We build assembly aids to order for single customers. One of them fits a left and a right part to an opening in a car body, and needs a setting jig that one fitter carries to the body, lays on it and clamps while the parts are bolted.

1. Ten jigs a year, spares included, all for this one body.
2. The body has two 8 mm holes, 672 ± 0.5 mm apart across the car. Their axes are parallel and lean 28° from plumb. The flange is square to them there, and 2 mm thick in all.
3. Contact points on each side, from the hole's centre (mm downhill / outboard / up):
   - flange holding point: −42 / 7 / 24, flange turned a further 8° sideways
   - part's seat, sloping 20°: 238 / −26 / 38
   - stop facing the car's middle: 242 / −83 / 4
   - part's upper face: 205 / 6 / 87
   - part's lower face: 246 / 39 / 13
   - gauging face, sloping 17° and 20°: 149 / 75 / 61
4. Each flange holding point and each upper face must stand 1 kN. A fitter may lean on a seat or stop with 200 N. Each part weighs about 1 kg.
5. Whatever holds the flange or the part's upper and lower faces must open by at least 90°.
6. The gauging faces must withdraw by 10 mm, stay there, and return within 0.2 mm.
7. Every contact must be resettable over 1.2 mm, in steps of 0.3 mm or finer, without machining.
8. The station has no air or power. The jig must hold with no hand on it.
9. At most 17 kg, and 700 × 950 × 380 mm closed. Openings for gloved hands: 90 × 40 mm.
10. Worn holding devices must change with hand tools.
11. Our shop turns, grinds, saws, welds and mills. Suppliers nearby cast, bend, mould, print, laser-cut, heat-treat and coat, and stock standard parts.

---

**What the body asks of the jig**

The jig comes down on a flange that slopes 28°. I take x up the slope as seen from above, y across the car and z up. Three loads matter:

- 1 kN between each flange holding point and the rest that faces it.
- 1 kN from a loose part on each upper face, pushing along −x.
- 200 N of leaning on a seat or stop.

The part's push must return to the body. Along the slope it is 1000 × cos 28° = 883 N a side. Friction at the rests may take some of it, but I size the locating pins for 900 N each, as if it took none.

**Choices that set the layout**

| Question | Chosen | Alternative | Why it loses |
|---|---|---|---|
| Frame | Welded steel tube, 30 × 30 × 2 | Aluminium ring, 30 × 20, cut from plate | About 3 kg either way, but the tube is nearly three times as stiff in torsion, and over three quarters of the plate would be chips |
| Holding | Hand toggle clamps | Hand screws | An M8 screw needs 16 turns for 20 mm, and still has to be taken from behind the flange |
| Second locator | Diamond pin | Second round pin | Two 7.7 mm round pins in 8 mm holes accept only ±0.3 mm of pitch error; ±0.5 is asked |
| Gauging face | Straight slide with lock pin | Hinged foot | A hinge carries its play out to the foot, and swings the sloped face through an arc |
| Resetting | Slotted shims | Set screws under each face | A knocked screw loses its setting; a pack can be counted and rebuilt |

**A frame with everything on its ends**

The contacts lie near the two ends, so two rails (564 and 652 mm) and two end members make a rectangle 370 mm wide. A 2 mm wall holds only two turns of an M6 thread. Steel pads are therefore welded on wherever a block is screwed down, and their faces and holes are machined after stress relief. Welding distortion then doesn't reach the joints.

Most blocks share one joint: an M6 screw midway between two 6 mm dowels, 22 mm apart, over a 5 mm pack. The pack holds a 3.25 mm spacer and leaves of 1, 0.5 and 0.25 mm. The leaves are combs, so with the screw slackened they slide out sideways while screw and dowels stay in.

**Pinching the flange**

An angled toggle clamp on each side presses the flange up with an M8 spindle and a neoprene pad. The rest block above is cut square to the spindle. The clamp bolts to a 12 mm steel hanger, which two small pins place on its plate for welding.

At 1 kN the rest bracket's joint is twisted by 63 N m: 465 N × 86 mm plus 874 N × 26 mm. Two M6 screws hold a little over 40 N m by friction (2 × 12.5 kN × 0.15 × 11 mm). A 10 mm tenon therefore lies in a groove 4 mm deep. Alone it would bear the whole twist at 63,000 / (2 × 4 × 18² / 3) = 73 MPa, which 7075, yielding near 500 MPa, takes easily.

**Swinging the upper and lower faces in**

Two level toggle clamps each swing a slotted block with an upper pad and a lower finger. They pinch nothing; they bring locators in and hold them against the part. The upper pad's 1 kN acts 51 mm below the tongue's joint, so that joint sees 51 N m and gets the same tenon, 44 mm long, at 40 MPa.

The toggle goes just past dead centre onto a stop, so it holds with no hand on it. A lever stroke of 56° turns the arm by about 93°. Open, a friction brake ordered with the clamp keeps the arm up. Steel sleeves round the two clamp bolts take the moment in bearing.

**Finding the two holes**

The pins are parallel, 672 mm apart. The round one fixes the place. The diamond one has lands 1.2 mm wide and is relieved toward the other pin, so together they accept about 0.8 mm of pitch error either way. At the seat, 900 N × 15 mm on an 8 mm shank gives about 270 MPa, doubled by the notch at the collar's 0.5 mm root: little for hardened tool steel, which bears over 1,000 MPa.

**Gauging without rattle**

Each slide runs on a steel key with 0.03 mm of play. Disc springs under two shoulder screws press it on its guide with up to 96 N each. At a friction of 0.1 on two faces it takes about 40 N to lift. A ground pin locks it through two hardened bushes. Raised, the slide hangs by the same pin on top of the guide, 13 mm up.

**Pieces, materials and processes**

At ten a year nothing repays a mould or a die.

| Pieces | Material | Process |
|---|---|---|
| Rails, end members | S355 tube | Sawn, welded |
| Caps | S235 | Laser-cut, welded |
| Pads, outriggers, handle posts | S355 | Milled, welded, finish-machined |
| Hangers, bracket plates | S355 | Milled, welded together |
| Gauge brackets, post plates, nests, side plates | 6061-T6 | Milled, anodised |
| Other blocks, tongues and slides | 7075-T6 | Milled, anodised; guide blocks, pin blocks and large contact blocks hard-anodised |
| Upper pads | 42CrMo4 | Milled, zinc plated |
| Bolt sleeves | 42CrMo4 | Turned |
| Lock and locating pins | O1 | Turned, hardened, ground |
| Spacers; shims | S235; stainless 304 | Laser-cut; spacers ground |

Milling asks for open L-shapes and cutter radii in pockets and some inside corners. Pieces that serve both ends are symmetric, which saves a second hand.

Bought: toggle clamps, spindles, polyamide handles, drill bushes, keys, disc springs, O-rings, stop screws, dowels and screws. There are no cables or hoses.

**Assembly and service**

1. Weld the frame, relieve it, machine the pads, paint, and press in the measuring bushes.
2. Build the corner posts, nests and pins outward from the frame, then the guides and slides.
3. Fit the angled clamps on their brackets, then the rests, then the level clamps, and the carrying handles last.
4. Measure from the bushes, change shims, and set the stops and spindles on a master panel.

A worn clamp comes off with two bolts; its arm blocks or spindle move to the new one.

**Check against the brief**

| Target | Verdict |
|---|---|
| Ten a year | Met: no moulds or dies |
| Holes 672 ± 0.5 mm | Met: about ± 0.8 |
| Contact points | Met as drawn, within 1 mm; set on a master panel |
| 1 kN at flange and upper faces | Rest and tongue joints met by calculation; the pins' joints missed: 900 N pries the pin bracket by 795 N × 59 mm + 423 N × 24 mm = 57 N m and the pin block by 38 N m, but one M6 screw on an 18 mm wide pack keeps each shut only to 12.5 kN × 18 mm / 6 = 37.5 N m at best, so both gape, and each must get a second screw or a wider seat before release; the level clamps' offset load to be tested; the jig's hold on the body missed, since a full push on the upper faces tips it |
| 200 N on seat or stop | Joints met by calculation: at most 22 N m at the post plate, 0.65 kN per dowel; the jig's hold on the body missed: on a seat, 200 N × 280 mm = 56 N m tips it about the rests |
| Opens 90° | Met: about 93° |
| Gauge withdraws 10 mm, stays | Met: parks at 13 |
| Gauge returns within 0.2 mm | Met by calculation: under 0.1 either way at the toe (0.03 at the pin + 0.03 / 17 × 22 of tilt on the key = 0.07 in height; 0.03 / 17 × 45 = 0.08 sideways), if each keyway is milled to its own key, whose h9 width varies by 0.036 |
| Reset 1.2 mm, steps 0.3 | Met: 1.75 in steps of 0.25; 1.5 square to the sloped rest; the stops by screw, 2 either way |
| No air or power, hands off | Clamps and slides met; the jig's balance on the flange missed while the clamps are open, since nothing then holds it, and to be tested with them closed: its weight tips it by about 145 N × 140 mm = 20 N m, the two parts on the seats by another 20 N × 280 mm = 5.6 N m, and two pads at 800 N hold under 48 |
| 17 kg | Met by estimate: about 14.8, over my own 13 kg budget, which leaves 2.2 for the props still to be drawn; weigh the first one |
| 700 × 950 × 380 mm | Met: about 617 × 862 × 340 |
| Hand openings 90 × 40 mm | Met: 104 × 48 |
| Clamps change with hand tools | Met: two M6 bolts each |

Trade-offs I accept, save the tipping, which must be cured before release, and the arms' twist, which must be cleared by then:

- The rubber is squeezed by 0.8 mm, for an estimated 800 N. The part's full push tries to lift the jig off the flange with 1000 × sin 28° = 470 N a side, and with 686 N once the jig stands on props. A squeeze of 0.5 mm, for 500 N, would fall 186 N short of that. At 800 N the margin is 114 N, which is still thin and gets tested first.
- The same push tips the jig about the flange by 1000 N × 63 mm = 63 N m a side. Even 1 kN of pinch, on a lever of under 30 mm across pad and rest, holds less than half of that. Without a further support on the body, the parts mustn't be forced against the upper pads, nor the seats leaned on. Before release the long rail must get a prop on each side, clear of the part and its corner block and resettable like every contact, that stands on the body, also while the clamps are open, on a firm surface that the buyer has to show us. Its 63 N m / 257 mm = 245 N adds 245 × cos 28° = 216 N to the lift, which makes 470 + 216 = 686 N a side. The pinch of 800 N, still to be measured on the rubber, covers this within the clamp's 1 kN. The model still lacks both props.
- The upper pad lies 33 mm beside its clamp's plane, which twists the arm by 33 N m at full load. This stays open: the clamp's maker must confirm its pivots for it, or a wider clamp is needed.
- A gauge foot lifts off its guide at an estimated 40 N. It is for feeling a gap, not for leaning on.
- Packs are drawn full, so resetting starts by taking leaves out.
- The jig has no feet. The angled levers hang lowest, 226 mm below the frame, so a welded rack, not in the model yet, goes with each jig and bears its two rails 250 mm above the floor.

design.py (build123d, millimetres) builds the pieces and their assembly, and ends with product, the parts list, where each made piece names the folder of its shop programs. Its other words: bodies: what moves as one, the first standing still; joins: how the copies of a body hold; flexible: thin and springy; order: each copy with the way it comes from, and how far; show: about six seconds of the product at work; stands: false if it is held, hung or bolted down; carries: the load of its use; yearly: how many are made in a year; spec: the ratings, loads, sizes and flows of such a product. Part 1 of 2:

FILE: design.py
"""Hand-carried setting jig: a welded frame with four bought toggle clamps, two gauge slides, two locating pins and shimmed contact blocks.

Places are those of the far end, with x from the short rail's outer face, y from the middle and z from the top of the tubes.
The near end is its mirror image, but for the locating pin and the way some screws face.
A piece that serves at both ends has an outline that is symmetric about its own XZ plane.
"""

from collections import namedtuple
from functools import cache
from math import acos, atan2, cos, radians, sin, tan

from build123d import *


# ---- Frame
TUBE, TUBE_WALL = 30, 2
TUBE_CORNER = 2  # stock tube has rounded corners
FRAME_W, FRAME_L, LONG_RAIL_L = 370, 564, 652
FRAME_TOP = 256  # above z = 0, just under the angled levers; the rack holds the jig 24 higher above the floor
END_Y = FRAME_L / 2
END_MID = END_Y - TUBE / 2
CAP_T, WIDE_CAP_W = 2, 40
VENT = 4  # lets the air out while welding

# ---- Block joint: dowel, screw and dowel in a row, mostly over a shim pack
PITCH = 11
# ISO 4762, grade 12.9, with thread locker: M6 at 15 N m (12.5 kN; 10 N m on 6061), M8 at 32 N m (20 kN); heads sunk
SCREW, SCREW_CLEAR, SCREW_SINK, SINK_DEPTH = 6, 6.6, 11, 6.5
HEAVY, HEAVY_CLEAR, HEAVY_SINK, HEAVY_SINK_DEPTH = 8, 8.4, 14, 10
WASHER, HEX_HEAD = (6.4, 12, 1.6), (10, 4)  # M6; ISO 7089: bore, outside, thickness; ISO 4017: flats, height
DOWEL, DOWEL_L, DOWEL_IN = 6, 22, 8  # ISO 8734 m6, hardened
OFF_SIZE = 0.02  # a seat is so much under size for a pressed pin or key, and over it for a slip fit
DOWEL_SEAT, DOWEL_SLIP = DOWEL - OFF_SIZE, DOWEL + OFF_SIZE
TENON_W, GROOVE_DEPTH = 10, 4  # where a clamp's force twists a joint, a tenon lies in a groove, with two screws and one dowel
THREAD_PITCH = {4: 0.7, 5: 0.8, 6: 1, 8: 1.25}
TAP_PAST = 1.5  # full thread beyond a screw's tip
RUN_OUT, SHORT_RUN_OUT = 2, 1.5  # pitches of drilled hole under a blind thread
LEAD_IN, THREAD_MOUTH, REAM_STOCK, DRILL_ANGLE = 0.3, 0.5, 0.2, 140
ROOT_R, SEAT_MOUTH = 0.5, 0.6  # at the shoulders of hardened pins, and the chamfer that clears it
PACK_L, PACK_W, PACK_CORNER = 36, 18, 1
LEAVES = {"Spacer": 3.25, "Coarse shim": 1, "Thick shim": 0.5, "Thin shim": 0.25}  # up to 1.75 comes out, in steps of 0.25
PACK = sum(LEAVES.values())
BUSH_GAUGE = (6, 10, 10)  # measuring bush DIN 179: bore, outside, length
BUSH_F7, BUSH_N6 = 0.02, 0.015  # a DIN 179 bush is so much over size inside and outside; its seat is reamed H7

# ---- Carrying handles
CARRY_X, CARRY_L, CARRY_W, CARRY_H, CARRY_HOLES = -240, 140, 26, 40, 122
CARRY_LEG, CARRY_BAR, CARRY_LEAN, CARRY_FOOT = 18, 7, 6, 8
CARRY_INNER_R, CARRY_OUTER_R, CARRY_EDGE_R = 4, 9, 2.5
HANDLE_POST_H, HANDLE_SCREW_L = 15, 16

# ---- Toggle clamp, a catalogue unit: X runs forward along the arm, Z along the lever, from the lever's pivot
ARM_PIVOT, LEVER_PIN = (-30, 32), (0, 65)
ARM_PIN = (-1.5, ARM_PIVOT[1])  # behind the lever's line: the toggle locks past dead centre
LEVER_OPEN, HOLDS = 56, 1000  # degrees; newtons at the spindle or the upper pad
CLAMP_SHEET, TONGUE_T, ARM_T, ARM_H = 2.5, 12, 8, 20
ARM_TAIL_R, ARM_BOSS_R = 9, 11  # round its two pivots
SIDE_PLAY, HEAD_PLAY = 0.2, 0.5
RIVET_HEAD, RIVET_HEAD_H, RIVET_EDGE, RIVET_DIMPLE = 10.5, 1.5, 0.7, 4
PIVOT, PIVOT_PLAY = 9, 0.04  # over the rivets' bushes
BASE_FRONT, BASE_REAR, BASE_FOOT, BASE_TOP = 11, -38, -44, 40
BASE_NOSE = ((BASE_FRONT, 18), (-8, 21), (-19, BASE_TOP))
BASE_CORNER, BASE_TOP_CORNER = 3, 8
BASE_BOLTS, BOLT_L, BOLT_NUT = ((0, -34), (-30, -34)), 30, (10, 5.2)  # ISO 7380 M6 at 8 N m, on washers; lock nut ISO 7040: flats, height of the hexagon
BOLT_SLEEVE, BOLT_SLEEVE_BORE, BOLT_SLEEVE_PLAY = 8, 6.2, 0.03  # sleeves round the bolts take the clamp's moment
BASE_LATCH_HOLE, TONGUE_END = (-31, 16), -24
LINK_R, STOP_PIN, STOP_PIN_X, LINK_STOP_L = 8, 5, 10, 14
LINK_STOP = (STOP_PIN_X, ARM_PIN[1] + (ARM_H + STOP_PIN) / 2)
LEVER_W, LEVER_EYE_R, LEVER_L, LEVER_SHEET = 16, 8.5, 150, 3
JOG_OUT_AT, JOG_IN_AT, JOG_ANGLE, JOG_R = 12, 50, 30, 3
OPEN_STOP_AT, OPEN_STOP_W, OPEN_STOP_L, OPEN_STOP_H = 21, 5, 11, 4
LINK_Y = ARM_T / 2 + SIDE_PLAY  # inner faces, from the clamp's middle
BASE_Y = TONGUE_T / 2
BASE_OUT = BASE_Y + CLAMP_SHEET
LEVER_EYE_Y = BASE_OUT + SIDE_PLAY
LEVER_BULGE_Y = BASE_OUT + RIVET_HEAD_H + HEAD_PLAY
LEVER_TANG_Y = LINK_Y + CLAMP_SHEET + SIDE_PLAY
GRIP_ROWS = ((97, -13, 12, 26), (100, -14.5, 13.5, 28), (151, -17, 16, 35), (163, -16, 17, 32), (174, -13, 19, 26), (183, -9, 20, 18), (187, -5, 15, 12))  # z, back, front, thickness
GRIP_CORNER, GRIP_SEAM_W, GRIP_SEAM_DEPTH, GRIP_SEAM_R = 2, 1, 0.5, 5
GRIP_SEAM = ((-12, 104), (-3, 106), (3, 117), (-2, 134), (-5, 152), (2, 167), (12, 155))

# ---- Level clamps, on a riser and a tongue
LEVEL_X, LEVEL_Y, LEVEL_Z = -423, 375, 45
RISER_X, RISER_W, RISER_FOOT, RISER_FOOT_T, RISER_WALL, RISER_TOP = -352, 44, 50, 14, 15, 54
RISER_PAD_L, RISER_PAD_H, RISER_ROW_Y = 22, 14, 323
RISER_GAP = 5  # beside its tenon
RISER_HEEL = (RISER_X, LEVEL_Y - TONGUE_T / 2 - RISER_GAP, RISER_PAD_H + PACK)
TONGUE_L, TONGUE_H, TONGUE_LEG, TONGUE_ARM, TONGUE_BELOW = 69, 50, 24, 23, 12
INSIDE_R = 5  # left by the cutter
POCKET_R = 7  # of the pockets that keep the jig light

# ---- Swing block on the level arm, with its upper pad and lower finger
ARM_X = LEVEL_X - ARM_PIVOT[1]
LEVEL_ARM_L, ARM_HOLE_1, ARM_HOLE_PITCH = 90, 41, 14
SWING_T, SWING_TOP, SWING_BACK, SWING_LOBE, SWING_LOBE_H = 26, 13, 12, 39, 31
SWING_BACK_H, SWING_STEP_H, SWING_H, SWING_LEG = 58, 63, 83, 10
SLOT_PLAY, SWING_SINK, SWING_SCREW_L, SWING_HEEL = 0.1, 6, 20, 3
ARM_RELIEF, ARM_SLOT_PLAY = 0.3, 0.5  # the two dowels alone place the block: its slot's floor clears the arm, and the outer dowel has room along the arm
ARM_SLOT_DEPTH = SWING_BACK + ARM_H / 2 + ARM_RELIEF
TENON_L, TENON_HOLE_X, TENON_HOLE_1, TENON_BLOCK_T, FINGER_H = 15, 8, 7, 18, 38
TENON_X = ARM_X + SWING_LOBE
FINGER_Z = SWING_TOP - FINGER_H / 2
FINGER_L, FINGER_T, FINGER_DEPTH, FINGER_WALL, FINGER_ROW = 47, 10, 36, 11, 37
FINGER_HEEL = (TENON_X + TENON_BLOCK_T + PACK, LEVEL_Y + SWING_T / 2 - FINGER_DEPTH, FINGER_Z)
UPPER_PAD_L, UPPER_PAD_T, UPPER_PAD_BEVEL = 22, 10, 6  # the bevel swings over the corner block with any shims out
LEG_X = ARM_X + ARM_H / 2 + SWING_LEG
LOWER_L, LOWER_T, LOWER_H, LOWER_WALL, LOWER_BEVEL, LOWER_ROW_Z, LOWER_BOTTOM = 44, 16, 56, 12, 3, -52, -88

# ---- Gauge slides
GAUGE_X, GAUGE_W, GAUGE_TOP, GAUGE_ROW_Z = -289, 44, 44, 10
OUTRIGGER_W, OUTRIGGER_L, OUTRIGGER_T, OUTRIGGER_Y, OUTRIGGER_BUSH_Y = 40, 66, 14, 270, 308
OUTRIGGER_POCKET = (26, 32, 11)  # length, width, depth
GAUGE_FOOT, GAUGE_FOOT_T, GAUGE_H, GAUGE_WALL, GAUGE_ROW_Y = 36, 12, 45, 12, 321
GAUGE_HEEL = (GAUGE_X, 346, -TUBE + PACK)
GUIDE_T, GUIDE_H = 19, 46
KEY_W, KEY_H, KEY_L, KEY_IN, KEY_Z = 8, 7, 25, 4, 12.5  # steel key DIN 6885 A
KEYWAY_H, KEY_PLAY = 3.5, 0.03  # masked for anodising, and greased
GUIDE_Y = GAUGE_HEEL[1] + PACK
SLIDE_Y = GUIDE_Y + GUIDE_T
SLIDE_T, SLIDE_FOOT, SLIDE_FOOT_TOP, SLIDE_TOE_Z, SLIDE_CORNER, SLIDE_LIFT = 19, 41, -6, -32, 3, 15
SLIDE_DROP = 0.5  # below the locked place, so that the pin sets it and not the stop
SLIDE_SLOPE_X, SLIDE_SLOPE_Y = 17, 20  # of the underside
KEEPER_X, KEEPER_Z = 12, 20
KEEPER_D, KEEPER_L, KEEPER_THREAD_L, KEEPER_HEAD, KEEPER_HEAD_H = 8, 12, 11, 13, 5.5  # ISO 7379 at 4 N m, with thread locker
KEEPER_PLAY, KEEPER_SLOT, KEEPER_WASHER = 0.2, 16.5, (8.4, 16, 1.6)
# Under each head four disc springs DIN 2093 C 16 in series press the slide on its guide with 96 N, or 62 N on the longest shoulder
DISC_BORE, DISC_D, DISC_T, DISC_FREE, DISCS, DISCS_FITTED = 8.2, 16, 0.4, 0.9, 4, 3
KEEPER_FLOOR = KEEPER_L - DISCS_FITTED - KEEPER_WASHER[2]
LOCK_Z, LOCK_D, LOCK_PLAY, LOCK_L, LOCK_HEAD, LOCK_HEAD_L, LOCK_BAR_AT, LOCK_PULL = 35, 8, 0.03, 38, 11, 42, 36, 20
LOCK_PIN_D = LOCK_D + BUSH_F7 - LOCK_PLAY
LOCK_BUSH, LOCK_CLEAR = (LOCK_D, 12, 10), 9  # DIN 179: bore, outside, length; the two meet at the sliding face
RING_BORE, RING_CORD, RING_ROOM = 7.6, 2.4, 3.2  # an O-ring under the guide's bush, squeezed by a fifth, keeps the pin home
CATCH, CATCH_L, CATCH_DOG, CATCH_DOG_L, CATCH_AT, CATCH_TIP = 4, 16, 2.5, 2.25, 4, 3  # ISO 4028, with thread locker, ends the pin's pull
CATCH_SLOT_W, CATCH_SLOT_FLOOR = 3, 2.5
BAR_D, BAR_L = 6, 65
PRESS = 0.03  # of the ground pins in their H7 seats

# ---- Corner blocks, on a post under the frame
CORNER_PAD_X, CORNER_PAD_W, CORNER_PAD_L, CORNER_PAD_T = -333, 46, 54, 15
CORNER_PAD_NOTCH = (22, 40)
POST_X, POST_Y, POST_T, POST_FOOT, POST_FOOT_T, POST_H, POST_WALL, POST_ROW, POST_PITCH = -322, 229, 18, 55, 10, 53, 18, 37, 17
CORNER_PAD_Z = -TUBE - CORNER_PAD_T
CORNER_Z, CORNER_ROW_Y = -79, 270
POST_PLATE_L, POST_PLATE_H, POST_PLATE_T = 51, 48, 18
CORNER_X = POST_X - POST_T / 2 - POST_PLATE_T - PACK
CORNER_W, CORNER_L, CORNER_RIB, CORNER_RIB_L, CORNER_IN = 38, 84, 10, 35, 8
CORNER_BELOW, CORNER_ABOVE, CORNER_SLOPE, CORNER_NOTCH_W, CORNER_NOTCH_L = 18, 29, 20, 13, 20
CORNER_POCKET = (18, 52, 26)  # width, length, depth
BUTTON_AT, BUTTON_HEAD, BUTTON_H, BUTTON_FLATS = (-28, -10), 12, 4, 10
BUTTON_L, BUTTON_SET, BUTTON_NUT = 16, 2, (10, 3)  # an M6 thread sets it by so much either way, and an ISO 4035 nut locks it

# ---- Nests and locating pins
NEST_X, NEST_W, NEST_L, NEST_TOP, NEST_H, NEST_ROOF, NEST_CHEEK, NEST_BACK, NEST_CORNER = -164, 58, 61, 12, 33, 8, 7, 15, 4
NEST_PAD_X, NEST_PAD_W, NEST_PAD_T, NEST_PAD_TOP, NEST_PAD_H = -172, 56, 15, 12, 34
NEST_Y = END_Y + NEST_PAD_T
NEST_HOLE_X, NEST_SCREW_Z, NEST_DOWEL_Z, NEST_SCREW_L = 12, -2, -15, 16
CARRIER_Y = NEST_Y + NEST_BACK + PACK
CARRIER_L, CARRIER_HEAD_L, CARRIER_FOOT_W, CARRIER_STEP_Z, CARRIER_BOTTOM = 38, 32, 36, -19, -34
DRAW_Z, DRAW_SCREW_L = -8, 50
PINCH_WASHER = (5.3, 10, 1)  # ISO 7089: bore, outside, thickness
PINCH, PINCH_L, PINCH_Z, PINCH_AT, PINCH_SLOT = 5, 16, -10, (9, 24), (8.5, 5.5)
PINCH_HEAD = (8, 3.5)  # ISO 4017: flats, height; a spanner fits beside the rest block
SIDE_L, SIDE_H, SIDE_T, SIDE_WEB, SIDE_LUG = 44, 68, 10, 4, 12
SIDE_SCREW, SIDE_CLEAR, SIDE_SCREW_L, SIDE_SCREW_PITCH = 4, 4.5, 20, 28
PIN_Y = CARRIER_Y + CARRIER_L / 2
PIN_BRACKET_L, PIN_BRACKET_H, PIN_BRACKET_T, PIN_BLOCK_W, PIN_ROW_Z = 39, 36, 10, 36, -66
PIN_HEEL = (NEST_X - NEST_W / 2, PIN_Y, CARRIER_BOTTOM - PACK)
PIN_BLOCK_X = PIN_HEEL[0] + PIN_BRACKET_T + PACK
PIN_BLOCK_L, PIN_BLOCK_H, PIN_TOE = 42, 18, 21
TILT = 28  # of the pins, the angled clamps and the rest faces
PIN_D, PIN_L, PIN_COLLAR, PIN_COLLAR_L, PIN_SHANK, PIN_SHANK_L, PIN_NOSE, PIN_TIP = 7.7, 47, 12, 9, 8, 12, 4, 5.5
DIAMOND_LAND, DIAMOND_ANGLE = 1.2, 30  # in holes of 8 the two pins take 0.8 of pitch error either way
DIAMOND_L = PIN_L - PIN_COLLAR_L - ROOT_R

# ---- Angled clamps, on a hanger
ANGLED_AT, SPLAY = (-87, 241, -89), 8
ANGLED_LEVER = Vector(sin(radians(TILT)) * cos(radians(SPLAY)), sin(radians(SPLAY)), -cos(radians(TILT)) * cos(radians(SPLAY)))
ANGLED_ARM = Vector(-sin(radians(TILT)) * sin(radians(SPLAY)), cos(radians(SPLAY)), cos(radians(TILT)) * sin(radians(SPLAY)))
CLAMP_PAD_X, CLAMP_PAD_W, CLAMP_PAD_H = -132, 56, 14
BRACKET_L, BRACKET_T, BRACKET_TIP, BRACKET_CUT, BRACKET_SCREWS, BRACKET_DOWELS = 89, 8, 28, 45, 38, 12
BRACKET_SCREW_L, BRACKET_DOWEL_L = 16, 16
CSK_HEAD = 13.44  # ISO 10642 M6
HANGER_SLOT_W, HANGER_SLOT_L, HANGER_SLOT_Z, HANGER_TAPER = 20, 48, -86, 9
PEG, PEG_IN, PEG_X, PEG_Y = 4, 4, (-24, 4), 1  # two pins place the hanger on its plate for welding
SPINDLE_X, SLEEVE_D, SLEEVE_L = 104, 14, 22
SPINDLE, SPINDLE_L, SPINDLE_HEAD = 8, 60, (13, 5.3)  # ISO 4017: flats, height
PAD_D, PAD_H, PAD_EDGE, PAD_Z = 16, 6, 1, -7.8
THIN_NUT_FLATS, THIN_NUT_H = 13, 4  # ISO 4035 M8
PANEL, PAD_SQUEEZE = 2, 0.8  # the sheets that lie between pad and rest squeeze the rubber to about 800 N

# ---- Rest blocks, which the spindles press the panel against
REST_X, REST_W = -72, 36
REST_PAD_W, REST_PAD_L, REST_PAD_T, REST_PAD_Y = 38, 69, 8, 245
REST_BAR_L, REST_BAR_H, REST_BAR_ROW, REST_BAR_DOWELS, REST_GAP = 39, 20, 16, 10, 1
REST_ROW_Z = REST_PAD_T + REST_BAR_H / 2
REST_FOOT, REST_FOOT_T, REST_H, REST_WALL, REST_FOOT_ROW = 32, 11, 29, 10, 20
REST_HEEL = (REST_X, END_Y + REST_BAR_L + REST_GAP, REST_PAD_T + REST_BAR_H - REST_H)
REST_TOP = (REST_X, REST_HEEL[1] + REST_FOOT_ROW, REST_HEEL[2] - PACK)
REST_BLOCK_W, REST_BLOCK_L, REST_BLOCK_T, REST_LEG, REST_BLANK_H = 24, 60, 15, 22, 80

X, Y, Z = Vector(1, 0, 0), Vector(0, 1, 0), Vector(0, 0, 1)
FAR, NEAR = 0, 1
UP_FROM = (Align.CENTER, Align.CENTER, Align.MIN)


# ---- Places
def ends(at, x_dir=X, z_dir=Z):
    """A place at the far end and its mirror place at the near end."""
    at, x_dir, z_dir = Vector(at) + Z * FRAME_TOP, Vector(x_dir), Vector(z_dir)
    return [Plane(*(Vector(v.X, side * v.Y, v.Z) for v in (at, x_dir, z_dir))).location for side in (1, -1)]


def face_at(at, out):
    """A hole's mouth: z points out of the material."""
    return Plane(at, z_dir=out).location


AT = {
    "Wide cap": ends((-WIDE_CAP_W / 2, END_Y, -TUBE / 2), X, Y),
    "Cap": ends((TUBE / 2 - FRAME_W, LONG_RAIL_L / 2, -TUBE / 2), X, Y),
    "Riser pad": ends((RISER_X, RISER_ROW_Y, 0)),
    "Outrigger": ends((GAUGE_X, OUTRIGGER_Y, -TUBE - OUTRIGGER_T), Y),
    "Corner pad": ends((CORNER_PAD_X, POST_Y, CORNER_PAD_Z)),
    "Nest pad": ends((NEST_PAD_X, END_Y, NEST_PAD_TOP - NEST_PAD_H)),
    "Clamp pad": ends((CLAMP_PAD_X, END_MID, 0)),
    "Rest pad": ends((REST_X, REST_PAD_Y, 0), Y),
    "Handle post": [p for s in (-1, 1) for p in ends((CARRY_X + s * CARRY_HOLES / 2, END_MID, 0))],
    "Carrying handle": ends((CARRY_X, END_MID, HANDLE_POST_H)),
    "Riser": ends(RISER_HEEL, -Y),
    "Tongue": ends((LEVEL_X - TONGUE_END, LEVEL_Y, LEVEL_Z - TONGUE_BELOW)),
    "Swing block": ends((ARM_X, LEVEL_Y, SWING_TOP)),
    "Tenon block": ends((TENON_X, LEVEL_Y, FINGER_Z)),
    "Finger bracket": ends(FINGER_HEEL, X, Y),
    "Upper pad": ends((FINGER_HEEL[0] + FINGER_ROW, FINGER_HEEL[1] - PACK - UPPER_PAD_T, FINGER_Z), X, Y),
    "Lower finger": ends((LEG_X + PACK, LEVEL_Y, LOWER_BOTTOM)),
    "Gauge bracket": ends(GAUGE_HEEL, -Y),
    "Guide block": ends((GAUGE_X, GUIDE_Y, 0), Y),
    "Gauge slide": ends((GAUGE_X, SLIDE_Y, 0)),
    "Lock pin": ends((GAUGE_X, SLIDE_Y + SLIDE_T, LOCK_Z), X, Y),
    "Post": ends((POST_X, POST_Y, CORNER_PAD_Z - PACK), Y, -Z),
    "Post plate": ends((CORNER_X + PACK, POST_Y, CORNER_Z), Y, X),
    "Corner block": ends((CORNER_X, CORNER_ROW_Y - CORNER_IN, CORNER_Z)),
    "Rest button": ends((CORNER_X + BUTTON_AT[0], CORNER_ROW_Y - CORNER_IN, CORNER_Z + BUTTON_AT[1]), X, -Y),
    "Nest": ends((NEST_X, NEST_Y, 0), Y),
    "Carrier": ends((NEST_X, CARRIER_Y, 0), Y),
    "Side plate": ends((NEST_X - NEST_W / 2, PIN_Y, NEST_TOP)),
    "Pin bracket": ends(PIN_HEEL, X, -Z),
    "Pin block": ends((PIN_BLOCK_X, PIN_Y, PIN_ROW_Z)),
    "Bracket plate": ends((CLAMP_PAD_X, END_MID, CLAMP_PAD_H)),
    "Rest bar": ends((REST_X, END_Y, REST_PAD_T), Y),
    "Rest bracket": ends(REST_HEEL, Y),
    "Rest block": ends(REST_TOP),
}
LEVEL = ends((LEVEL_X, LEVEL_Y, LEVEL_Z), -Z, -X)
ANGLED = ends(ANGLED_AT, ANGLED_ARM, ANGLED_LEVER)
CLAMPS = LEVEL + ANGLED
PIN_WAY = Vector(sin(radians(TILT)), 0, -cos(radians(TILT)))
PIN_SEAT = Plane((PIN_BLOCK_L - PIN_TOE / 2, 0, -PIN_BLOCK_H / 2 - PIN_TOE / 2 * tan(radians(TILT))), x_dir=Y, z_dir=PIN_WAY)
OPEN_STOP = Rot(0, 0, LEVER_OPEN) * Pos(-(LEVER_W + OPEN_STOP_W) / 2, OPEN_STOP_AT)  # on a base plate, beside the open lever

# A screw's thread, its clearance hole, and the diameter and depth of the room for its head
Screw = namedtuple("Screw", "d clear sink depth")
SUNK, SUNK_HEAVY = Screw(SCREW, SCREW_CLEAR, SCREW_SINK, SINK_DEPTH), Screw(HEAVY, HEAVY_CLEAR, HEAVY_SINK, HEAVY_SINK_DEPTH)
HEXAGON = Screw(SCREW, SCREW_CLEAR, 0, -WASHER[2])  # on a washer: a spanner slackens it above the pin block

# Places of a joint's screws and of its dowels
Holes = namedtuple("Holes", "screws dowels")
ONE_SCREW = Holes([(0, 0)], [(-PITCH, 0), (PITCH, 0)])
TWO_SCREWS = Holes(ONE_SCREW.dowels, ONE_SCREW.screws)
POST_HOLES = Holes([(0, 0)], [(-POST_PITCH, 0), (POST_PITCH, 0)])
FOUR_HOLES = Holes(*([(x, -PITCH), (x, PITCH)] for x in (0, -REST_BAR_DOWELS)))

# The piece with the thread, the piece with the screw's head, the middle of the row on the former (z toward the latter, x along the row),
# the latter's thickness, the shim pack's, and the screw's length.
Row = namedtuple("Row", "base top at thick pack screw holes kind", defaults=(ONE_SCREW, SUNK))
ROWS = {
    "riser": Row("Riser pad", "Riser", ends((RISER_X, RISER_ROW_Y, RISER_PAD_H), X, Z), RISER_FOOT_T, PACK, 20),
    # Twisted by 51 N m: the screws' friction holds 43, and the tenon alone would bear it all at 40 MPa
    "tongue": Row("Tongue", "Riser", ends((RISER_X, LEVEL_Y - TONGUE_T / 2 + GROOVE_DEPTH, LEVEL_Z), X, -Y), RISER_WALL + RISER_GAP + GROOVE_DEPTH, 0, 25, TWO_SCREWS),
    "lower finger": Row("Swing block", "Lower finger", ends((LEG_X, LEVEL_Y, LOWER_ROW_Z), Z, X), LOWER_WALL, PACK, 20),
    "finger": Row("Tenon block", "Finger bracket", ends((TENON_X + TENON_BLOCK_T, LEVEL_Y, FINGER_Z), Z, X), FINGER_WALL, PACK, 20),
    "upper pad": Row("Upper pad", "Finger bracket", ends((FINGER_HEEL[0] + FINGER_ROW, FINGER_HEEL[1] - PACK, FINGER_Z), Z, Y), FINGER_T, PACK, 16),
    "gauge": Row("Outrigger", "Gauge bracket", ends((GAUGE_X, GAUGE_ROW_Y, -TUBE), X, Z), GAUGE_FOOT_T, PACK, 20),
    "guide": Row("Guide block", "Gauge bracket", ends((GAUGE_X, GUIDE_Y, GAUGE_ROW_Z), X, -Y), GAUGE_WALL, PACK, 20),
    "post": Row("Corner pad", "Post", ends((POST_X, POST_Y + POST_ROW, CORNER_PAD_Z), Y, -Z), POST_FOOT_T, PACK, 16),
    "post plate": Row("Post", "Post plate", ends((POST_X - POST_T / 2, POST_Y + POST_WALL / 2, CORNER_Z), Z, -X), POST_PLATE_T, 0, 25, POST_HOLES),
    "corner": Row("Corner block", "Post plate", ends((CORNER_X, CORNER_ROW_Y, CORNER_Z), Z, X), POST_PLATE_T, PACK, 30),
    "pin bracket": Row("Carrier", "Pin bracket", ends((NEST_X, PIN_Y, CARRIER_BOTTOM), Y, -Z), PIN_BRACKET_T, PACK, 30, kind=HEXAGON),
    "pin block": Row("Pin block", "Pin bracket", ends((PIN_BLOCK_X, PIN_Y, PIN_ROW_Z), Y, -X), PIN_BRACKET_T, PACK, 20),
    # The spindle's 1000 N lift a corner of this seat by 16 MPa, against 24 MPa of preload
    "rest bar": Row("Rest pad", "Rest bar", ends((REST_X, END_Y + REST_BAR_ROW, REST_PAD_T), Y, Z), REST_BAR_H, 0, 25, FOUR_HOLES),
    # Twisted by 63 N m: the screws' friction holds 43, and the tenon alone would bear it all at 73 MPa
    "rest bracket": Row("Rest bar", "Rest bracket", ends((REST_X, END_Y + REST_BAR_L - GROOVE_DEPTH, REST_ROW_Z), X, Y), REST_WALL + REST_GAP + GROOVE_DEPTH, 0, 18, TWO_SCREWS),
    "rest block": Row("Rest bracket", "Rest block", ends(Vector(REST_TOP) + Z * PACK, X, -Z), REST_BLOCK_T, PACK, 20, kind=SUNK_HEAVY),
}
# The way that each pack's leaves are drawn out
PULLS = {"riser": -Y, "lower finger": Y, "finger": -Y, "upper pad": X, "gauge": Y, "guide": Z, "post": X, "corner": Y, "pin bracket": X, "pin block": -Z, "rest block": Y}


# ---- Hole features; each cuts the part that is being built, down the -z of its places
def bore(places, *wall):
    """A round hole whose wall runs through these (diameter, depth) points."""
    points = [(0, 0), *((d / 2, -depth) for d, depth in wall)]
    with BuildPart(mode=Mode.PRIVATE) as cutter:
        with BuildSketch(Plane.XZ):
            Polygon(*points, *([(0, points[-1][1])] if points[-1][0] else []), align=None)
        revolve(axis=Axis.Z)
    with Locations(*places):
        add(cutter.part, mode=Mode.SUBTRACT)


def chamfered(d, edge, depth, both):
    return [(d + 2 * edge, 0), (d, edge), *([(d, depth - edge), (d + 2 * edge, depth)] if both else [(d, depth)])]


def drill_point(d, start, end):
    return [(d, start), (d, end), (0, end + d / 2 / tan(radians(DRILL_ANGLE / 2)))]


def drilled(places, d, depth):
    bore(places, (d, 0), (d, depth))


def counterbored(places, depth, sink=SINK_DEPTH, kind=SUNK):
    bore(places, (kind.sink, 0), (kind.sink, sink), (kind.clear, sink), (kind.clear, depth))


def pilot(d):
    """The drill before a reamer."""
    return round(round(d, 1) - REAM_STOCK, 2)


def reamed(places, d, depth, blind=False, both=False, mouth=LEAD_IN):
    bore(places, *chamfered(d, mouth, depth, both), *(drill_point(pilot(d), depth, depth + 1) if blind else []))


def tapped(places, d, depth, blind=False, both=False, run_out=RUN_OUT):
    pitch = THREAD_PITCH[d]
    bore(places, *chamfered(d, THREAD_MOUTH, depth, both), *(drill_point(d - pitch, depth, depth + run_out * pitch) if blind else []))


def spread(middle, points):
    return [middle * Pos(point) for point in points]


def middle_of(row, piece):
    """The row's middle, in that piece."""
    return AT[piece][FAR].inverse() * row.at[FAR]


def screw_side(name, both=False):
    """A block joint's holes in the piece that takes the screw's head."""
    row = ROWS[name]
    middle = middle_of(row, row.top) * Pos(0, 0, row.pack + row.thick)
    if row.kind.sink:
        counterbored(spread(middle, row.holes.screws), row.thick, row.kind.depth, row.kind)
    else:
        drilled(spread(middle, row.holes.screws), row.kind.clear, row.thick)
    reamed(spread(middle, row.holes.dowels), DOWEL_SLIP, row.thick, both=both)


def thread_side(name, through=None, both=False, to_pocket=None, run_out=RUN_OUT):
    """A block joint's holes in the piece that takes the thread: blind, or through that thickness; to_pocket: the thread alone goes through, to a pocket at that depth."""
    row = ROWS[name]
    middle, opens = middle_of(row, row.base), through or to_pocket
    entered = row.screw - (row.thick - row.kind.depth) - min(row.pack, LEAVES["Spacer"])  # with all shims out
    tapped(spread(middle, row.holes.screws), row.kind.d, opens or entered + TAP_PAST, not opens, both, run_out)
    reamed(spread(middle, row.holes.dowels), DOWEL_SEAT, through or DOWEL_IN + 1, not through, both)


def tenon(name, length, gap):
    """It seats on the groove's floor, and leaves that gap between the two blocks."""
    row = ROWS[name]
    with BuildSketch(Plane(middle_of(row, row.top)), mode=Mode.PRIVATE) as section:
        Rectangle(length, TENON_W)
    extrude(section.sketch, amount=GROOVE_DEPTH + gap)


def groove(name, length):
    """Straight for the tenon's length; it runs out in a round."""
    row = ROWS[name]
    with BuildSketch(Plane(middle_of(row, row.base)), mode=Mode.PRIVATE) as section:
        SlotCenterToCenter(length + 1, TENON_W + OFF_SIZE)
    extrude(section.sketch, amount=GROOVE_DEPTH, mode=Mode.SUBTRACT)


def profile(width, *corners):
    """A side outline in XZ, drawn out to a width about that plane."""
    with BuildSketch(Plane.XZ, mode=Mode.PRIVATE) as side:
        Polygon(*corners, align=None)
    extrude(side.sketch, amount=width / 2, both=True)


def angle_block(width, foot, foot_t, height, wall):
    """An L with its heel at the origin, the foot along x and the wall along z."""
    profile(width, (0, 0), (foot, 0), (foot, foot_t), (wall, foot_t), (wall, height), (0, height))


def turned(*outline, roots=()):
    """A round piece about z, through these (diameter, z) points; those in roots are rounded."""
    with BuildPart() as piece:
        with BuildSketch(Plane.XZ) as half:
            Polygon(*((d / 2, z) for d, z in outline), align=None)
            for d, z in roots:
                fillet(half.vertices().sort_by_distance((d / 2, z, 0))[0], ROOT_R)
        revolve(axis=Axis.Z)
    return piece.part


def other_hand(piece):
    return mirror(piece, about=Plane.XZ)


# ---- Frame
def box_tube(length):
    with BuildPart() as tube:
        with BuildSketch(Plane.YZ):
            RectangleRounded(TUBE, TUBE, TUBE_CORNER)
            Rectangle(TUBE - 2 * TUBE_WALL, TUBE - 2 * TUBE_WALL, mode=Mode.SUBTRACT)
        extrude(amount=length / 2, both=True)
        drilled([face_at((0, 0, -TUBE / 2), -Z)], VENT, TUBE_WALL)
    return tube.part


def make_short_rail():
    return box_tube(FRAME_L)


def make_long_rail():
    return box_tube(LONG_RAIL_L)


def make_end_member():
    return box_tube(FRAME_W - 2 * TUBE)


def rail_cap(width):
    with BuildPart() as cap:
        with BuildSketch():
            RectangleRounded(width, TUBE, TUBE_CORNER)
        extrude(amount=CAP_T)
    return cap.part


def make_cap():
    return rail_cap(TUBE)


def make_wide_cap():
    return rail_cap(WIDE_CAP_W)


def make_riser_pad():
    with BuildPart() as pad:
        Box(RISER_W, RISER_PAD_L, RISER_PAD_H, align=UP_FROM)
        thread_side("riser", run_out=SHORT_RUN_OUT)
    return pad.part


def make_outrigger():
    with BuildPart() as pad:
        Box(OUTRIGGER_L, OUTRIGGER_W, OUTRIGGER_T, align=(Align.MIN, Align.CENTER, Align.MIN))
        with BuildSketch(), Locations(((OUTRIGGER_W - OUTRIGGER_POCKET[1]) / 2, 0)):
            RectangleRounded(*OUTRIGGER_POCKET[:2], POCKET_R, align=(Align.MIN, Align.CENTER))
        extrude(amount=OUTRIGGER_POCKET[2], mode=Mode.SUBTRACT)
        thread_side("gauge", OUTRIGGER_T)
        reamed([face_at((OUTRIGGER_BUSH_Y - OUTRIGGER_Y, 0, 0), -Z)], *BUSH_GAUGE[1:], blind=True)
    return pad.part


def make_far_corner_pad():
    with BuildPart() as pad:
        Box(CORNER_PAD_W, CORNER_PAD_L, CORNER_PAD_T, align=(Align.CENTER, Align.MIN, Align.MIN))
        with BuildSketch(), Locations((-CORNER_PAD_W / 2, CORNER_PAD_L)):
            RectangleRounded(*(2 * size for size in CORNER_PAD_NOTCH), POCKET_R)
        extrude(amount=CORNER_PAD_T, mode=Mode.SUBTRACT)
        thread_side("post")
    return pad.part


def make_near_corner_pad():
    return other_hand(make_far_corner_pad())


def make_far_nest_pad():
    def pair(z):
        return [face_at((NEST_X - NEST_PAD_X + side * NEST_HOLE_X, NEST_PAD_T, z + NEST_PAD_H - NEST_PAD_TOP), Y) for side in (-1, 1)]

    with BuildPart() as pad:
        Box(NEST_PAD_W, NEST_PAD_T, NEST_PAD_H, align=(Align.CENTER, Align.MIN, Align.MIN))
        tapped(pair(NEST_SCREW_Z), SCREW, NEST_SCREW_L - NEST_BACK + SINK_DEPTH + TAP_PAST, blind=True)
        reamed(pair(NEST_DOWEL_Z), DOWEL_SEAT, DOWEL_IN + 1, blind=True)
        reamed([face_at((NEST_X - NEST_PAD_X, NEST_PAD_T / 2, 0), -Z)], *BUSH_GAUGE[1:], blind=True)
    return pad.part


def make_near_nest_pad():
    return other_hand(make_far_nest_pad())


def spaced(pitch, z):
    return [Pos(side * pitch / 2, 0, z) for side in (-1, 1)]


def make_clamp_pad():
    with BuildPart() as pad:
        Box(CLAMP_PAD_W, TUBE, CLAMP_PAD_H, align=UP_FROM)
        tapped(spaced(BRACKET_SCREWS, CLAMP_PAD_H), SCREW, BRACKET_SCREW_L - BRACKET_T + TAP_PAST, blind=True)
        reamed(spaced(BRACKET_DOWELS, CLAMP_PAD_H), DOWEL_SEAT, DOWEL_IN + 1, blind=True)
    return pad.part


def make_rest_pad():
    with BuildPart() as pad:
        Box(REST_PAD_L, REST_PAD_W, REST_PAD_T, align=(Align.MIN, Align.CENTER, Align.MIN))
        thread_side("rest bar", REST_PAD_T)
    return pad.part


def make_handle_post():
    with BuildPart() as post:
        Box(CARRY_LEG, CARRY_W, HANDLE_POST_H, align=UP_FROM)
        tapped([Pos(0, 0, HANDLE_POST_H)], SCREW, HANDLE_SCREW_L - CARRY_FOOT + TAP_PAST, blind=True)
    return post.part


# ---- Shim pack
def shim(name):
    """A comb: with the screw slackened it is drawn out along x, and screw and dowels stay in."""
    with BuildPart() as leaf:
        with BuildSketch():
            RectangleRounded(PACK_W, PACK_L, PACK_CORNER)
            for y, width in ((-PITCH, SCREW_CLEAR), (0, HEAVY_CLEAR), (PITCH, SCREW_CLEAR)):
                with Locations((-PACK_W / 2, y)):
                    SlotCenterToCenter(PACK_W, width, mode=Mode.SUBTRACT)
        extrude(amount=LEAVES[name])
    return leaf.part


def make_spacer():
    return shim("Spacer")


def make_coarse_shim():
    return shim("Coarse shim")


def make_thick_shim():
    return shim("Thick shim")


def make_thin_shim():
    return shim("Thin shim")


# ---- Toggle clamp, bought as a unit: base, link, lever, grip and arm; its bushes and its brake stay undrawn
def hull(*discs):
    """The outline round these (centre, radius) discs, given counter-clockwise."""
    def normal(a, b):
        way = Vector(b[0]) - Vector(a[0])
        turn = atan2(way.Y, way.X) - acos((a[1] - b[1]) / way.length)
        return Vector(cos(turn), sin(turn))

    pairs = zip(discs, discs[1:] + discs[:1])
    with BuildSketch() as outline:
        Polygon(*(Vector(centre) + normal(a, b) * r for a, b in pairs for centre, r in (a, b)), align=None)
        for centre, r in discs:
            with Locations(centre):
                Circle(r)
    return outline.sketch


def across(point):
    """On the clamp's middle plane, with z through its plates."""
    return Plane.XZ.location * Pos(point)


def rivet(point, half):
    """A pivot with its two flat heads, which lie that far from the middle."""
    top = half + RIVET_HEAD_H
    head = [(PIVOT - PIVOT_PLAY, half), (RIVET_HEAD, half), (RIVET_HEAD, top - RIVET_EDGE), (RIVET_HEAD - 2 * RIVET_EDGE, top), (RIVET_DIMPLE, top), (0, top - RIVET_EDGE)]
    return across(point) * turned(*((d, -z) for d, z in reversed(head)), *head)


def pierced(points, d):
    with Locations(*map(across, points)):
        Cylinder(d / 2, 2 * LEVER_BULGE_Y, mode=Mode.SUBTRACT)


def make_clamp_base():
    pivot = rivet(ARM_PIVOT, BASE_OUT)
    with BuildPart() as base:
        with BuildSketch(Plane.XZ.offset(BASE_Y)) as outline:
            Polygon((BASE_REAR, BASE_FOOT), (BASE_FRONT, BASE_FOOT), *BASE_NOSE, (BASE_REAR, BASE_TOP), align=None)
            fillet(outline.vertices().sort_by_distance((BASE_REAR, BASE_TOP, 0))[0], BASE_TOP_CORNER)
            fillet([v for v in outline.vertices() if v.Y < 0 or v.X > ARM_PIVOT[0] + 1], BASE_CORNER)
        extrude(amount=CLAMP_SHEET)
        with BuildSketch(Plane.XZ.offset(BASE_OUT)), Locations(OPEN_STOP):
            SlotOverall(OPEN_STOP_L, OPEN_STOP_W, rotation=90)
        extrude(amount=OPEN_STOP_H)
        mirror(about=Plane.XZ)
        add(pivot)
        for points, d in (([(0, 0)], PIVOT), (BASE_BOLTS, BOLT_SLEEVE), ([BASE_LATCH_HOLE], STOP_PIN)):
            pierced(points, d)
    return base.part


def make_clamp_link():
    """The pin across its two plates lands on the arm, just past dead centre."""
    outline, pivot = hull((ARM_PIN, LINK_R), (LINK_STOP, LINK_R), (LEVER_PIN, LINK_R)), rivet(ARM_PIN, LINK_Y + CLAMP_SHEET)
    with BuildPart() as link:
        extrude(Plane.XZ.offset(LINK_Y) * outline, amount=CLAMP_SHEET, dir=-Y)
        mirror(about=Plane.XZ)
        add(pivot)
        with Locations(across(LINK_STOP)):
            Cylinder(STOP_PIN / 2, LINK_STOP_L)
        pierced([LEVER_PIN], PIVOT)
    return link.part


def make_clamp_lever():
    """Its two plates are joggled over the rivet heads of the arm and the link."""
    pivots = [rivet((0, 0), LEVER_EYE_Y + LEVER_SHEET), rivet(LEVER_PIN, LEVER_TANG_Y + LEVER_SHEET)]
    middle = [(LEVER_EYE_Y + LEVER_SHEET / 2, -LEVER_EYE_R)]
    for z, offset in ((JOG_OUT_AT, LEVER_BULGE_Y - LEVER_EYE_Y), (JOG_IN_AT, LEVER_TANG_Y - LEVER_BULGE_Y)):
        y = middle[-1][0]
        middle += [(y, z), (y + offset, z + abs(offset) / tan(radians(JOG_ANGLE)))]
    with BuildPart() as lever:
        with BuildSketch(Plane.YZ):
            with BuildLine():
                FilletPolyline(*middle, (middle[-1][0], LEVER_L), radius=JOG_R + LEVER_SHEET / 2)
            trace(line_width=LEVER_SHEET)
        extrude(amount=LEVER_EYE_R + 1, both=True)
        with BuildSketch(Plane.XZ):
            Circle(LEVER_EYE_R)
            Rectangle(LEVER_W, LEVER_L, align=(Align.CENTER, Align.MIN))
        extrude(amount=2 * LEVER_BULGE_Y, both=True, mode=Mode.INTERSECT)
        mirror(about=Plane.XZ)
        add(pivots)
    return lever.part


def solid_arm(front):
    """Cut to that length from the lever's line; its hub fills the room between the base's plates."""
    tail = hull((ARM_PIVOT, ARM_TAIL_R), (ARM_PIN, ARM_BOSS_R))
    with BuildPart() as arm:
        with BuildSketch(Plane.XZ):
            add(tail)
            with Locations(ARM_PIN):
                Rectangle(front - ARM_PIN[0], ARM_H, align=(Align.MIN, Align.CENTER))
        extrude(amount=ARM_T / 2, both=True)
        with Locations(across(ARM_PIVOT)):
            Cylinder(ARM_TAIL_R - 1, TONGUE_T - SIDE_PLAY)
        pierced([ARM_PIVOT, ARM_PIN], PIVOT)
    return arm.part


ARM_HOLES = [ARM_HOLE_1 + k * ARM_HOLE_PITCH for k in range(4)]  # dowel, screw, screw, dowel


def make_level_arm():
    """Drilled, reamed and slotted to order."""
    bar = solid_arm(LEVEL_ARM_L)
    holes = [face_at((x, ARM_T / 2, ARM_PIVOT[1]), Y) for x in ARM_HOLES]
    with BuildPart() as arm:
        add(bar)
        with BuildSketch(Plane.XZ), Locations((ARM_HOLES[-1], ARM_PIVOT[1])):
            SlotCenterToCenter(ARM_SLOT_PLAY, DOWEL_SLIP)
        extrude(amount=ARM_T / 2, both=True, mode=Mode.SUBTRACT)
        chamfer(arm.edges(Select.LAST).filter_by(Axis.Y, reverse=True), LEAD_IN)
        reamed(holes[:1], DOWEL_SLIP, ARM_T, both=True)
        drilled(holes[1:3], SCREW_CLEAR, ARM_T)
    return arm.part


def make_spindle_arm():
    """Its sleeve is welded on to order, and tapped for the spindle, which two thin nuts lock."""
    bar = solid_arm(SPINDLE_X)
    with BuildPart() as arm:
        add(bar)
        with Locations((SPINDLE_X, 0, ARM_PIVOT[1])):
            Cylinder(SLEEVE_D / 2, SLEEVE_L)
            Hole(SPINDLE / 2)
    return arm.part


def make_bolt_sleeve():
    """Shorter than the plates and the tongue together, so that the bolt still clamps them."""
    d, half = BOLT_SLEEVE - BOLT_SLEEVE_PLAY, BASE_OUT - SIDE_PLAY
    return turned((BOLT_SLEEVE_BORE, -half), (d - 2 * LEAD_IN, -half), (d, LEAD_IN - half), (d, half - LEAD_IN), (d - 2 * LEAD_IN, half), (BOLT_SLEEVE_BORE, half))


def grip_body(inset):
    with BuildPart(mode=Mode.PRIVATE) as body:
        for z, back, front, thickness in GRIP_ROWS:
            with BuildSketch(Plane.XY.offset(z)), Locations(((back + front) / 2, 0)):
                RectangleRounded(front - back - 2 * inset, thickness - 2 * inset, GRIP_CORNER)
        loft(ruled=True)
    return body.part


def make_grip():
    core = grip_body(GRIP_SEAM_DEPTH)
    with BuildPart() as seam:
        with BuildSketch(Plane.XZ):
            with BuildLine():
                FilletPolyline(*GRIP_SEAM, radius=GRIP_SEAM_R)
            trace(line_width=GRIP_SEAM_W)
        extrude(amount=max(row[3] for row in GRIP_ROWS), both=True)
        add(core, mode=Mode.SUBTRACT)
    with BuildPart() as grip:
        add(grip_body(0))
        add(seam.part, mode=Mode.SUBTRACT)
        with BuildSketch(Plane.XY.offset(LEVER_L)), GridLocations(0, 2 * LEVER_TANG_Y + LEVER_SHEET, 1, 2):  # slots for the lever's plates
            Rectangle(LEVER_W, LEVER_SHEET)
        extrude(amount=GRIP_ROWS[0][0] - LEVER_L, mode=Mode.SUBTRACT)
    return grip.part


# ---- Level clamp's mount and swinging blocks
def make_riser():
    with BuildPart() as riser:
        angle_block(RISER_W, RISER_FOOT, RISER_FOOT_T, RISER_TOP - RISER_HEEL[2], RISER_WALL)
        tenon("tongue", RISER_W, RISER_GAP)
        screw_side("riser")
        screw_side("tongue", both=True)
    return riser.part


def make_far_tongue():
    with BuildPart() as tongue:
        angle_block(TONGUE_T, TONGUE_L, TONGUE_ARM, TONGUE_H, TONGUE_LEG)
        fillet(tongue.edges().filter_by(Axis.Y).sort_by_distance((TONGUE_LEG, 0, TONGUE_ARM))[0], INSIDE_R)
        reamed([face_at((TONGUE_END - z, -TONGUE_T / 2, TONGUE_BELOW - x), -Y) for x, z in BASE_BOLTS], BOLT_SLEEVE, TONGUE_T, both=True)
        groove("tongue", RISER_W)
        thread_side("tongue", TONGUE_T - GROOVE_DEPTH, both=True)
    return tongue.part


def make_near_tongue():
    return other_hand(make_far_tongue())


# Holes across the swing block's two slots, as (x, z) from the arm's middle and the block's top
ARM_ROW = [(0, LEVEL_Z - along - SWING_TOP) for along in ARM_HOLES]
TENON_ROW = [(SWING_LOBE - TENON_HOLE_X, -TENON_HOLE_1 - k * ARM_HOLE_PITCH) for k in range(2)]
SWING_DOWELS, SWING_SCREWS = [*ARM_ROW[::3], TENON_ROW[0]], [*ARM_ROW[1:3], TENON_ROW[1]]


def make_swing_block():
    leg, slot = ARM_H / 2, ARM_T + SLOT_PLAY
    cheek = (SWING_T - slot) / 2
    with BuildPart() as block:
        profile(SWING_T, (-SWING_BACK, 0), (-SWING_BACK, -SWING_BACK_H), (-SWING_HEEL, -SWING_BACK_H), (leg, -SWING_STEP_H), (leg, -SWING_H),
                (leg + SWING_LEG, -SWING_H), (leg + SWING_LEG, -SWING_LOBE_H), (SWING_LOBE, -SWING_LOBE_H), (SWING_LOBE, 0))
        corners = block.edges().filter_by(Axis.Y)
        fillet([corners.sort_by_distance(p)[0] for p in ((leg, 0, -SWING_STEP_H), (leg + SWING_LEG, 0, -SWING_LOBE_H))], INSIDE_R)
        with BuildSketch():
            with Locations((-SWING_BACK, 0)):
                Rectangle(ARM_SLOT_DEPTH, slot, align=(Align.MIN, Align.CENTER))
            with Locations((SWING_LOBE, 0)):
                Rectangle(TENON_L, slot, align=(Align.MAX, Align.CENTER))
        extrude(amount=-SWING_H, mode=Mode.SUBTRACT)
        reamed([face_at((x, SWING_T / 2, z), Y) for x, z in SWING_DOWELS], DOWEL_SEAT, SWING_T, both=True)
        counterbored([face_at((x, SWING_T / 2, z), Y) for x, z in SWING_SCREWS], cheek, SWING_SINK)
        tapped([face_at((x, -SWING_T / 2, z), -Y) for x, z in SWING_SCREWS], SCREW, cheek)
        thread_side("lower finger", SWING_LEG)
    return block.part


def make_tenon_block():
    dowel, screw = (face_at((x - SWING_LOBE, ARM_T / 2, z + FINGER_H / 2), Y) for x, z in TENON_ROW)
    with BuildPart() as block:
        with BuildSketch():
            Rectangle(TENON_BLOCK_T, SWING_T, align=(Align.MIN, Align.CENTER))
            Rectangle(TENON_L - 1, ARM_T, align=(Align.MAX, Align.CENTER))
        extrude(amount=FINGER_H / 2, both=True)
        reamed([dowel], DOWEL_SLIP, ARM_T, both=True)
        drilled([screw], SCREW_CLEAR, ARM_T)
        thread_side("finger")
    return block.part


def make_finger_bracket():
    with BuildPart() as bracket:
        angle_block(FINGER_H, FINGER_L, FINGER_T, FINGER_DEPTH, FINGER_WALL)
        screw_side("finger")
        screw_side("upper pad")
    return bracket.part


def make_upper_pad():
    with BuildPart() as pad:
        Box(UPPER_PAD_L, FINGER_H, UPPER_PAD_T, align=UP_FROM)
        chamfer(pad.edges().filter_by(Axis.Z).group_by(Axis.X)[-1], UPPER_PAD_BEVEL)
        thread_side("upper pad", UPPER_PAD_T)
    return pad.part


def make_lower_finger():
    with BuildPart() as finger:
        angle_block(SWING_T, LOWER_L, LOWER_T, LOWER_H, LOWER_WALL)
        chamfer(finger.edges().filter_by(Axis.Z).group_by(Axis.X)[-1], LOWER_BEVEL)
        screw_side("lower finger")
    return finger.part


# ---- Gauge slide
def make_gauge_bracket():
    with BuildPart() as bracket:
        angle_block(OUTRIGGER_W, GAUGE_FOOT, GAUGE_FOOT_T, GAUGE_H, GAUGE_WALL)
        screw_side("gauge")
        screw_side("guide")
    return bracket.part


def bush_seat(place, depth, room=1):
    """A lock bush is pressed in flush, with this room under it; the pin passes on."""
    seat, length = LOCK_BUSH[1:]
    bore([place], *chamfered(seat, LEAD_IN, length, False), (pilot(seat), length), (pilot(seat), length + room), (LOCK_CLEAR, length + room), (LOCK_CLEAR, depth))


def make_guide_block():
    with BuildPart() as block:
        with BuildSketch(Plane.XY.offset(GAUGE_TOP)):
            Rectangle(GUIDE_T, GAUGE_W, align=(Align.MIN, Align.CENTER))
        extrude(amount=-GUIDE_H)
        with BuildSketch(Plane.YZ.offset(GUIDE_T)), Locations((0, KEY_Z)):
            SlotOverall(KEY_L, KEY_W - OFF_SIZE, rotation=90)
        extrude(amount=-KEY_IN, mode=Mode.SUBTRACT)
        bush_seat(face_at((GUIDE_T, 0, LOCK_Z), X), GUIDE_T, RING_ROOM)
        tapped([face_at((GUIDE_T, side * KEEPER_X, KEEPER_Z), X) for side in (-1, 1)], SCREW, KEEPER_THREAD_L + TAP_PAST, blind=True)
        thread_side("guide", to_pocket=GUIDE_T - KEY_IN)
    return block.part


SLIDE_FACE = Plane((0, SLIDE_FOOT, SLIDE_TOE_Z), z_dir=(tan(radians(SLIDE_SLOPE_X)), -tan(radians(SLIDE_SLOPE_Y)), -1))
SLIDE_CORNER_FACE = Plane((GAUGE_W / 2 - SLIDE_CORNER, SLIDE_FOOT, 0), z_dir=X + Y)

def make_far_gauge_slide():
    """The pin locks it down in the guide's bush, or parks it raised by lying on the guide's top."""
    bottom, stroke = SLIDE_TOE_Z - GAUGE_W / 2, SLIDE_LIFT + SLIDE_DROP
    with BuildPart() as slide:
        with BuildSketch(Plane.YZ):
            Polygon((0, bottom), (SLIDE_FOOT, bottom), (SLIDE_FOOT, SLIDE_FOOT_TOP), (SLIDE_T, SLIDE_FOOT_TOP), (SLIDE_T, GAUGE_TOP), (0, GAUGE_TOP), align=None)
        extrude(amount=GAUGE_W / 2, both=True)
        split(bisect_by=SLIDE_CORNER_FACE, keep=Keep.BOTTOM)
        split(bisect_by=SLIDE_FACE, keep=Keep.BOTTOM)
        with BuildSketch(Plane.XZ), Locations((0, bottom)):
            SlotOverall(2 * (KEY_Z + KEY_L / 2 + 2 * SLIDE_DROP - bottom), KEY_W + KEY_PLAY, rotation=90)
        extrude(amount=-KEYWAY_H, mode=Mode.SUBTRACT)
        for length, width, floor in ((stroke + KEEPER_D, KEEPER_D + KEEPER_PLAY, 0), (stroke + KEEPER_SLOT, KEEPER_SLOT, KEEPER_FLOOR)):
            with BuildSketch(Plane.XZ.offset(-SLIDE_T)), Locations((0, KEEPER_Z + SLIDE_DROP - stroke / 2)), GridLocations(2 * KEEPER_X, 0, 2, 1):
                SlotOverall(length, width, rotation=90)
            extrude(amount=SLIDE_T - floor, mode=Mode.SUBTRACT)
        bush_seat(face_at((0, 0, LOCK_Z), -Y), SLIDE_T)
        tapped([face_at((-GAUGE_W / 2, SLIDE_T - CATCH_AT, LOCK_Z), -X)], CATCH, GAUGE_W / 2)
    return slide.part


def make_near_gauge_slide():
    return other_hand(make_far_gauge_slide())


def lock_pin_blank():
    d = LOCK_PIN_D
    return turned((0, -LOCK_L), (d - 2, -LOCK_L), (d, 2 - LOCK_L), (d, 0), (LOCK_HEAD, 0), (LOCK_HEAD, LOCK_HEAD_L - 1), (LOCK_HEAD - 2, LOCK_HEAD_L), (0, LOCK_HEAD_L), roots=[(d, 0)])


def make_lock_pin():
    """The catch screw's dog runs in its slot: the pin stays in the slide, with its cross bar level."""
    blank, spare = lock_pin_blank(), CATCH_SLOT_W - CATCH_DOG
    with BuildPart() as pin:
        add(blank)
        with BuildSketch(Plane.YZ.offset(-CATCH_SLOT_FLOOR)), Locations((0, (spare - LOCK_PULL) / 2 - CATCH_AT)):
            SlotOverall(LOCK_PULL + CATCH_DOG + spare, CATCH_SLOT_W, rotation=90)
        extrude(amount=-LOCK_D, mode=Mode.SUBTRACT)
        with Locations(face_at((0, 0, LOCK_BAR_AT), X)):
            Hole((BAR_D - OFF_SIZE) / 2)
    return pin.part


# ---- Corner block and its post
def make_post():
    with BuildPart() as post:
        angle_block(POST_T, POST_FOOT, POST_FOOT_T, POST_H, POST_WALL)
        fillet(post.edges().filter_by(Axis.Y).sort_by_distance((POST_WALL, 0, POST_FOOT_T))[0], INSIDE_R)
        screw_side("post")
        thread_side("post plate", POST_T, both=True)
    return post.part


def make_post_plate():
    with BuildPart() as plate:
        Box(POST_PLATE_L, POST_PLATE_H, POST_PLATE_T, align=(Align.MIN, Align.CENTER, Align.MIN))
        screw_side("post plate")
        screw_side("corner")
    return plate.part


CORNER_FACE = Plane((-CORNER_RIB, 0, CORNER_ABOVE), z_dir=(-sin(radians(CORNER_SLOPE)), 0, cos(radians(CORNER_SLOPE))))


def make_far_corner_block():
    with BuildPart() as block:
        with BuildSketch(Plane.XY.offset(-CORNER_BELOW)):
            Polygon((0, 0), (0, CORNER_RIB_L), (-CORNER_RIB, CORNER_RIB_L), (-CORNER_RIB, CORNER_L), (-CORNER_W, CORNER_L), (-CORNER_W, 0), align=None)
        extrude(amount=CORNER_BELOW + CORNER_ABOVE)
        with BuildSketch(), Locations((-CORNER_W, 0)):
            RectangleRounded(2 * CORNER_NOTCH_W, 2 * CORNER_NOTCH_L, POCKET_R)
        extrude(amount=CORNER_ABOVE, mode=Mode.SUBTRACT)
        wall = (CORNER_W - CORNER_RIB - CORNER_POCKET[0]) / 2
        with BuildSketch(Plane.XY.offset(-CORNER_BELOW)), Locations((wall - CORNER_W, CORNER_L - wall)):
            RectangleRounded(*CORNER_POCKET[:2], POCKET_R, align=(Align.MIN, Align.MAX))
        extrude(amount=CORNER_POCKET[2], mode=Mode.SUBTRACT)
        split(bisect_by=CORNER_FACE, keep=Keep.BOTTOM)
        thread_side("corner")
        tapped([face_at((BUTTON_AT[0], 0, BUTTON_AT[1]), -Y)], SCREW, BUTTON_L - BUTTON_NUT[1] + TAP_PAST, blind=True)
    return block.part


def make_near_corner_block():
    return other_hand(make_far_corner_block())


# ---- Nest and locating pin
SIDE_SCREW_Z = NEST_TOP - NEST_ROOF / 2


def make_nest():
    """Open below and in front; the carrier lies between its cheeks."""
    def pair(z):
        return [face_at((NEST_BACK, side * NEST_HOLE_X, z), X) for side in (-1, 1)]

    with BuildPart() as nest:
        with BuildSketch(Plane.XY.offset(NEST_TOP)):
            Rectangle(NEST_L, NEST_W, align=(Align.MIN, Align.CENTER))
        extrude(amount=-NEST_H)
        with BuildSketch(Plane.XY.offset(NEST_TOP - NEST_ROOF)), Locations((NEST_BACK, 0)):
            RectangleRounded(NEST_L, NEST_W - 2 * NEST_CHEEK, NEST_CORNER, align=(Align.MIN, Align.CENTER))
        extrude(amount=-NEST_H, mode=Mode.SUBTRACT)
        with BuildSketch(Plane.XZ), Locations(*((CARRIER_Y - NEST_Y + x, PINCH_Z) for x in PINCH_AT)):
            SlotOverall(*PINCH_SLOT)
        extrude(amount=NEST_W, both=True, mode=Mode.SUBTRACT)
        counterbored(pair(NEST_SCREW_Z), NEST_BACK)
        reamed(pair(NEST_DOWEL_Z), DOWEL_SLIP, NEST_BACK)
        tapped([face_at((NEST_BACK, 0, DRAW_Z), X)], SCREW, NEST_BACK)
        sides = [face_at((PIN_Y - NEST_Y + k * SIDE_SCREW_PITCH / 2, side * NEST_W / 2, SIDE_SCREW_Z), Y * side) for k in (-1, 1) for side in (-1, 1)]
        tapped(sides, SIDE_SCREW, SIDE_SCREW_L - SIDE_T + TAP_PAST, blind=True)
    return nest.part
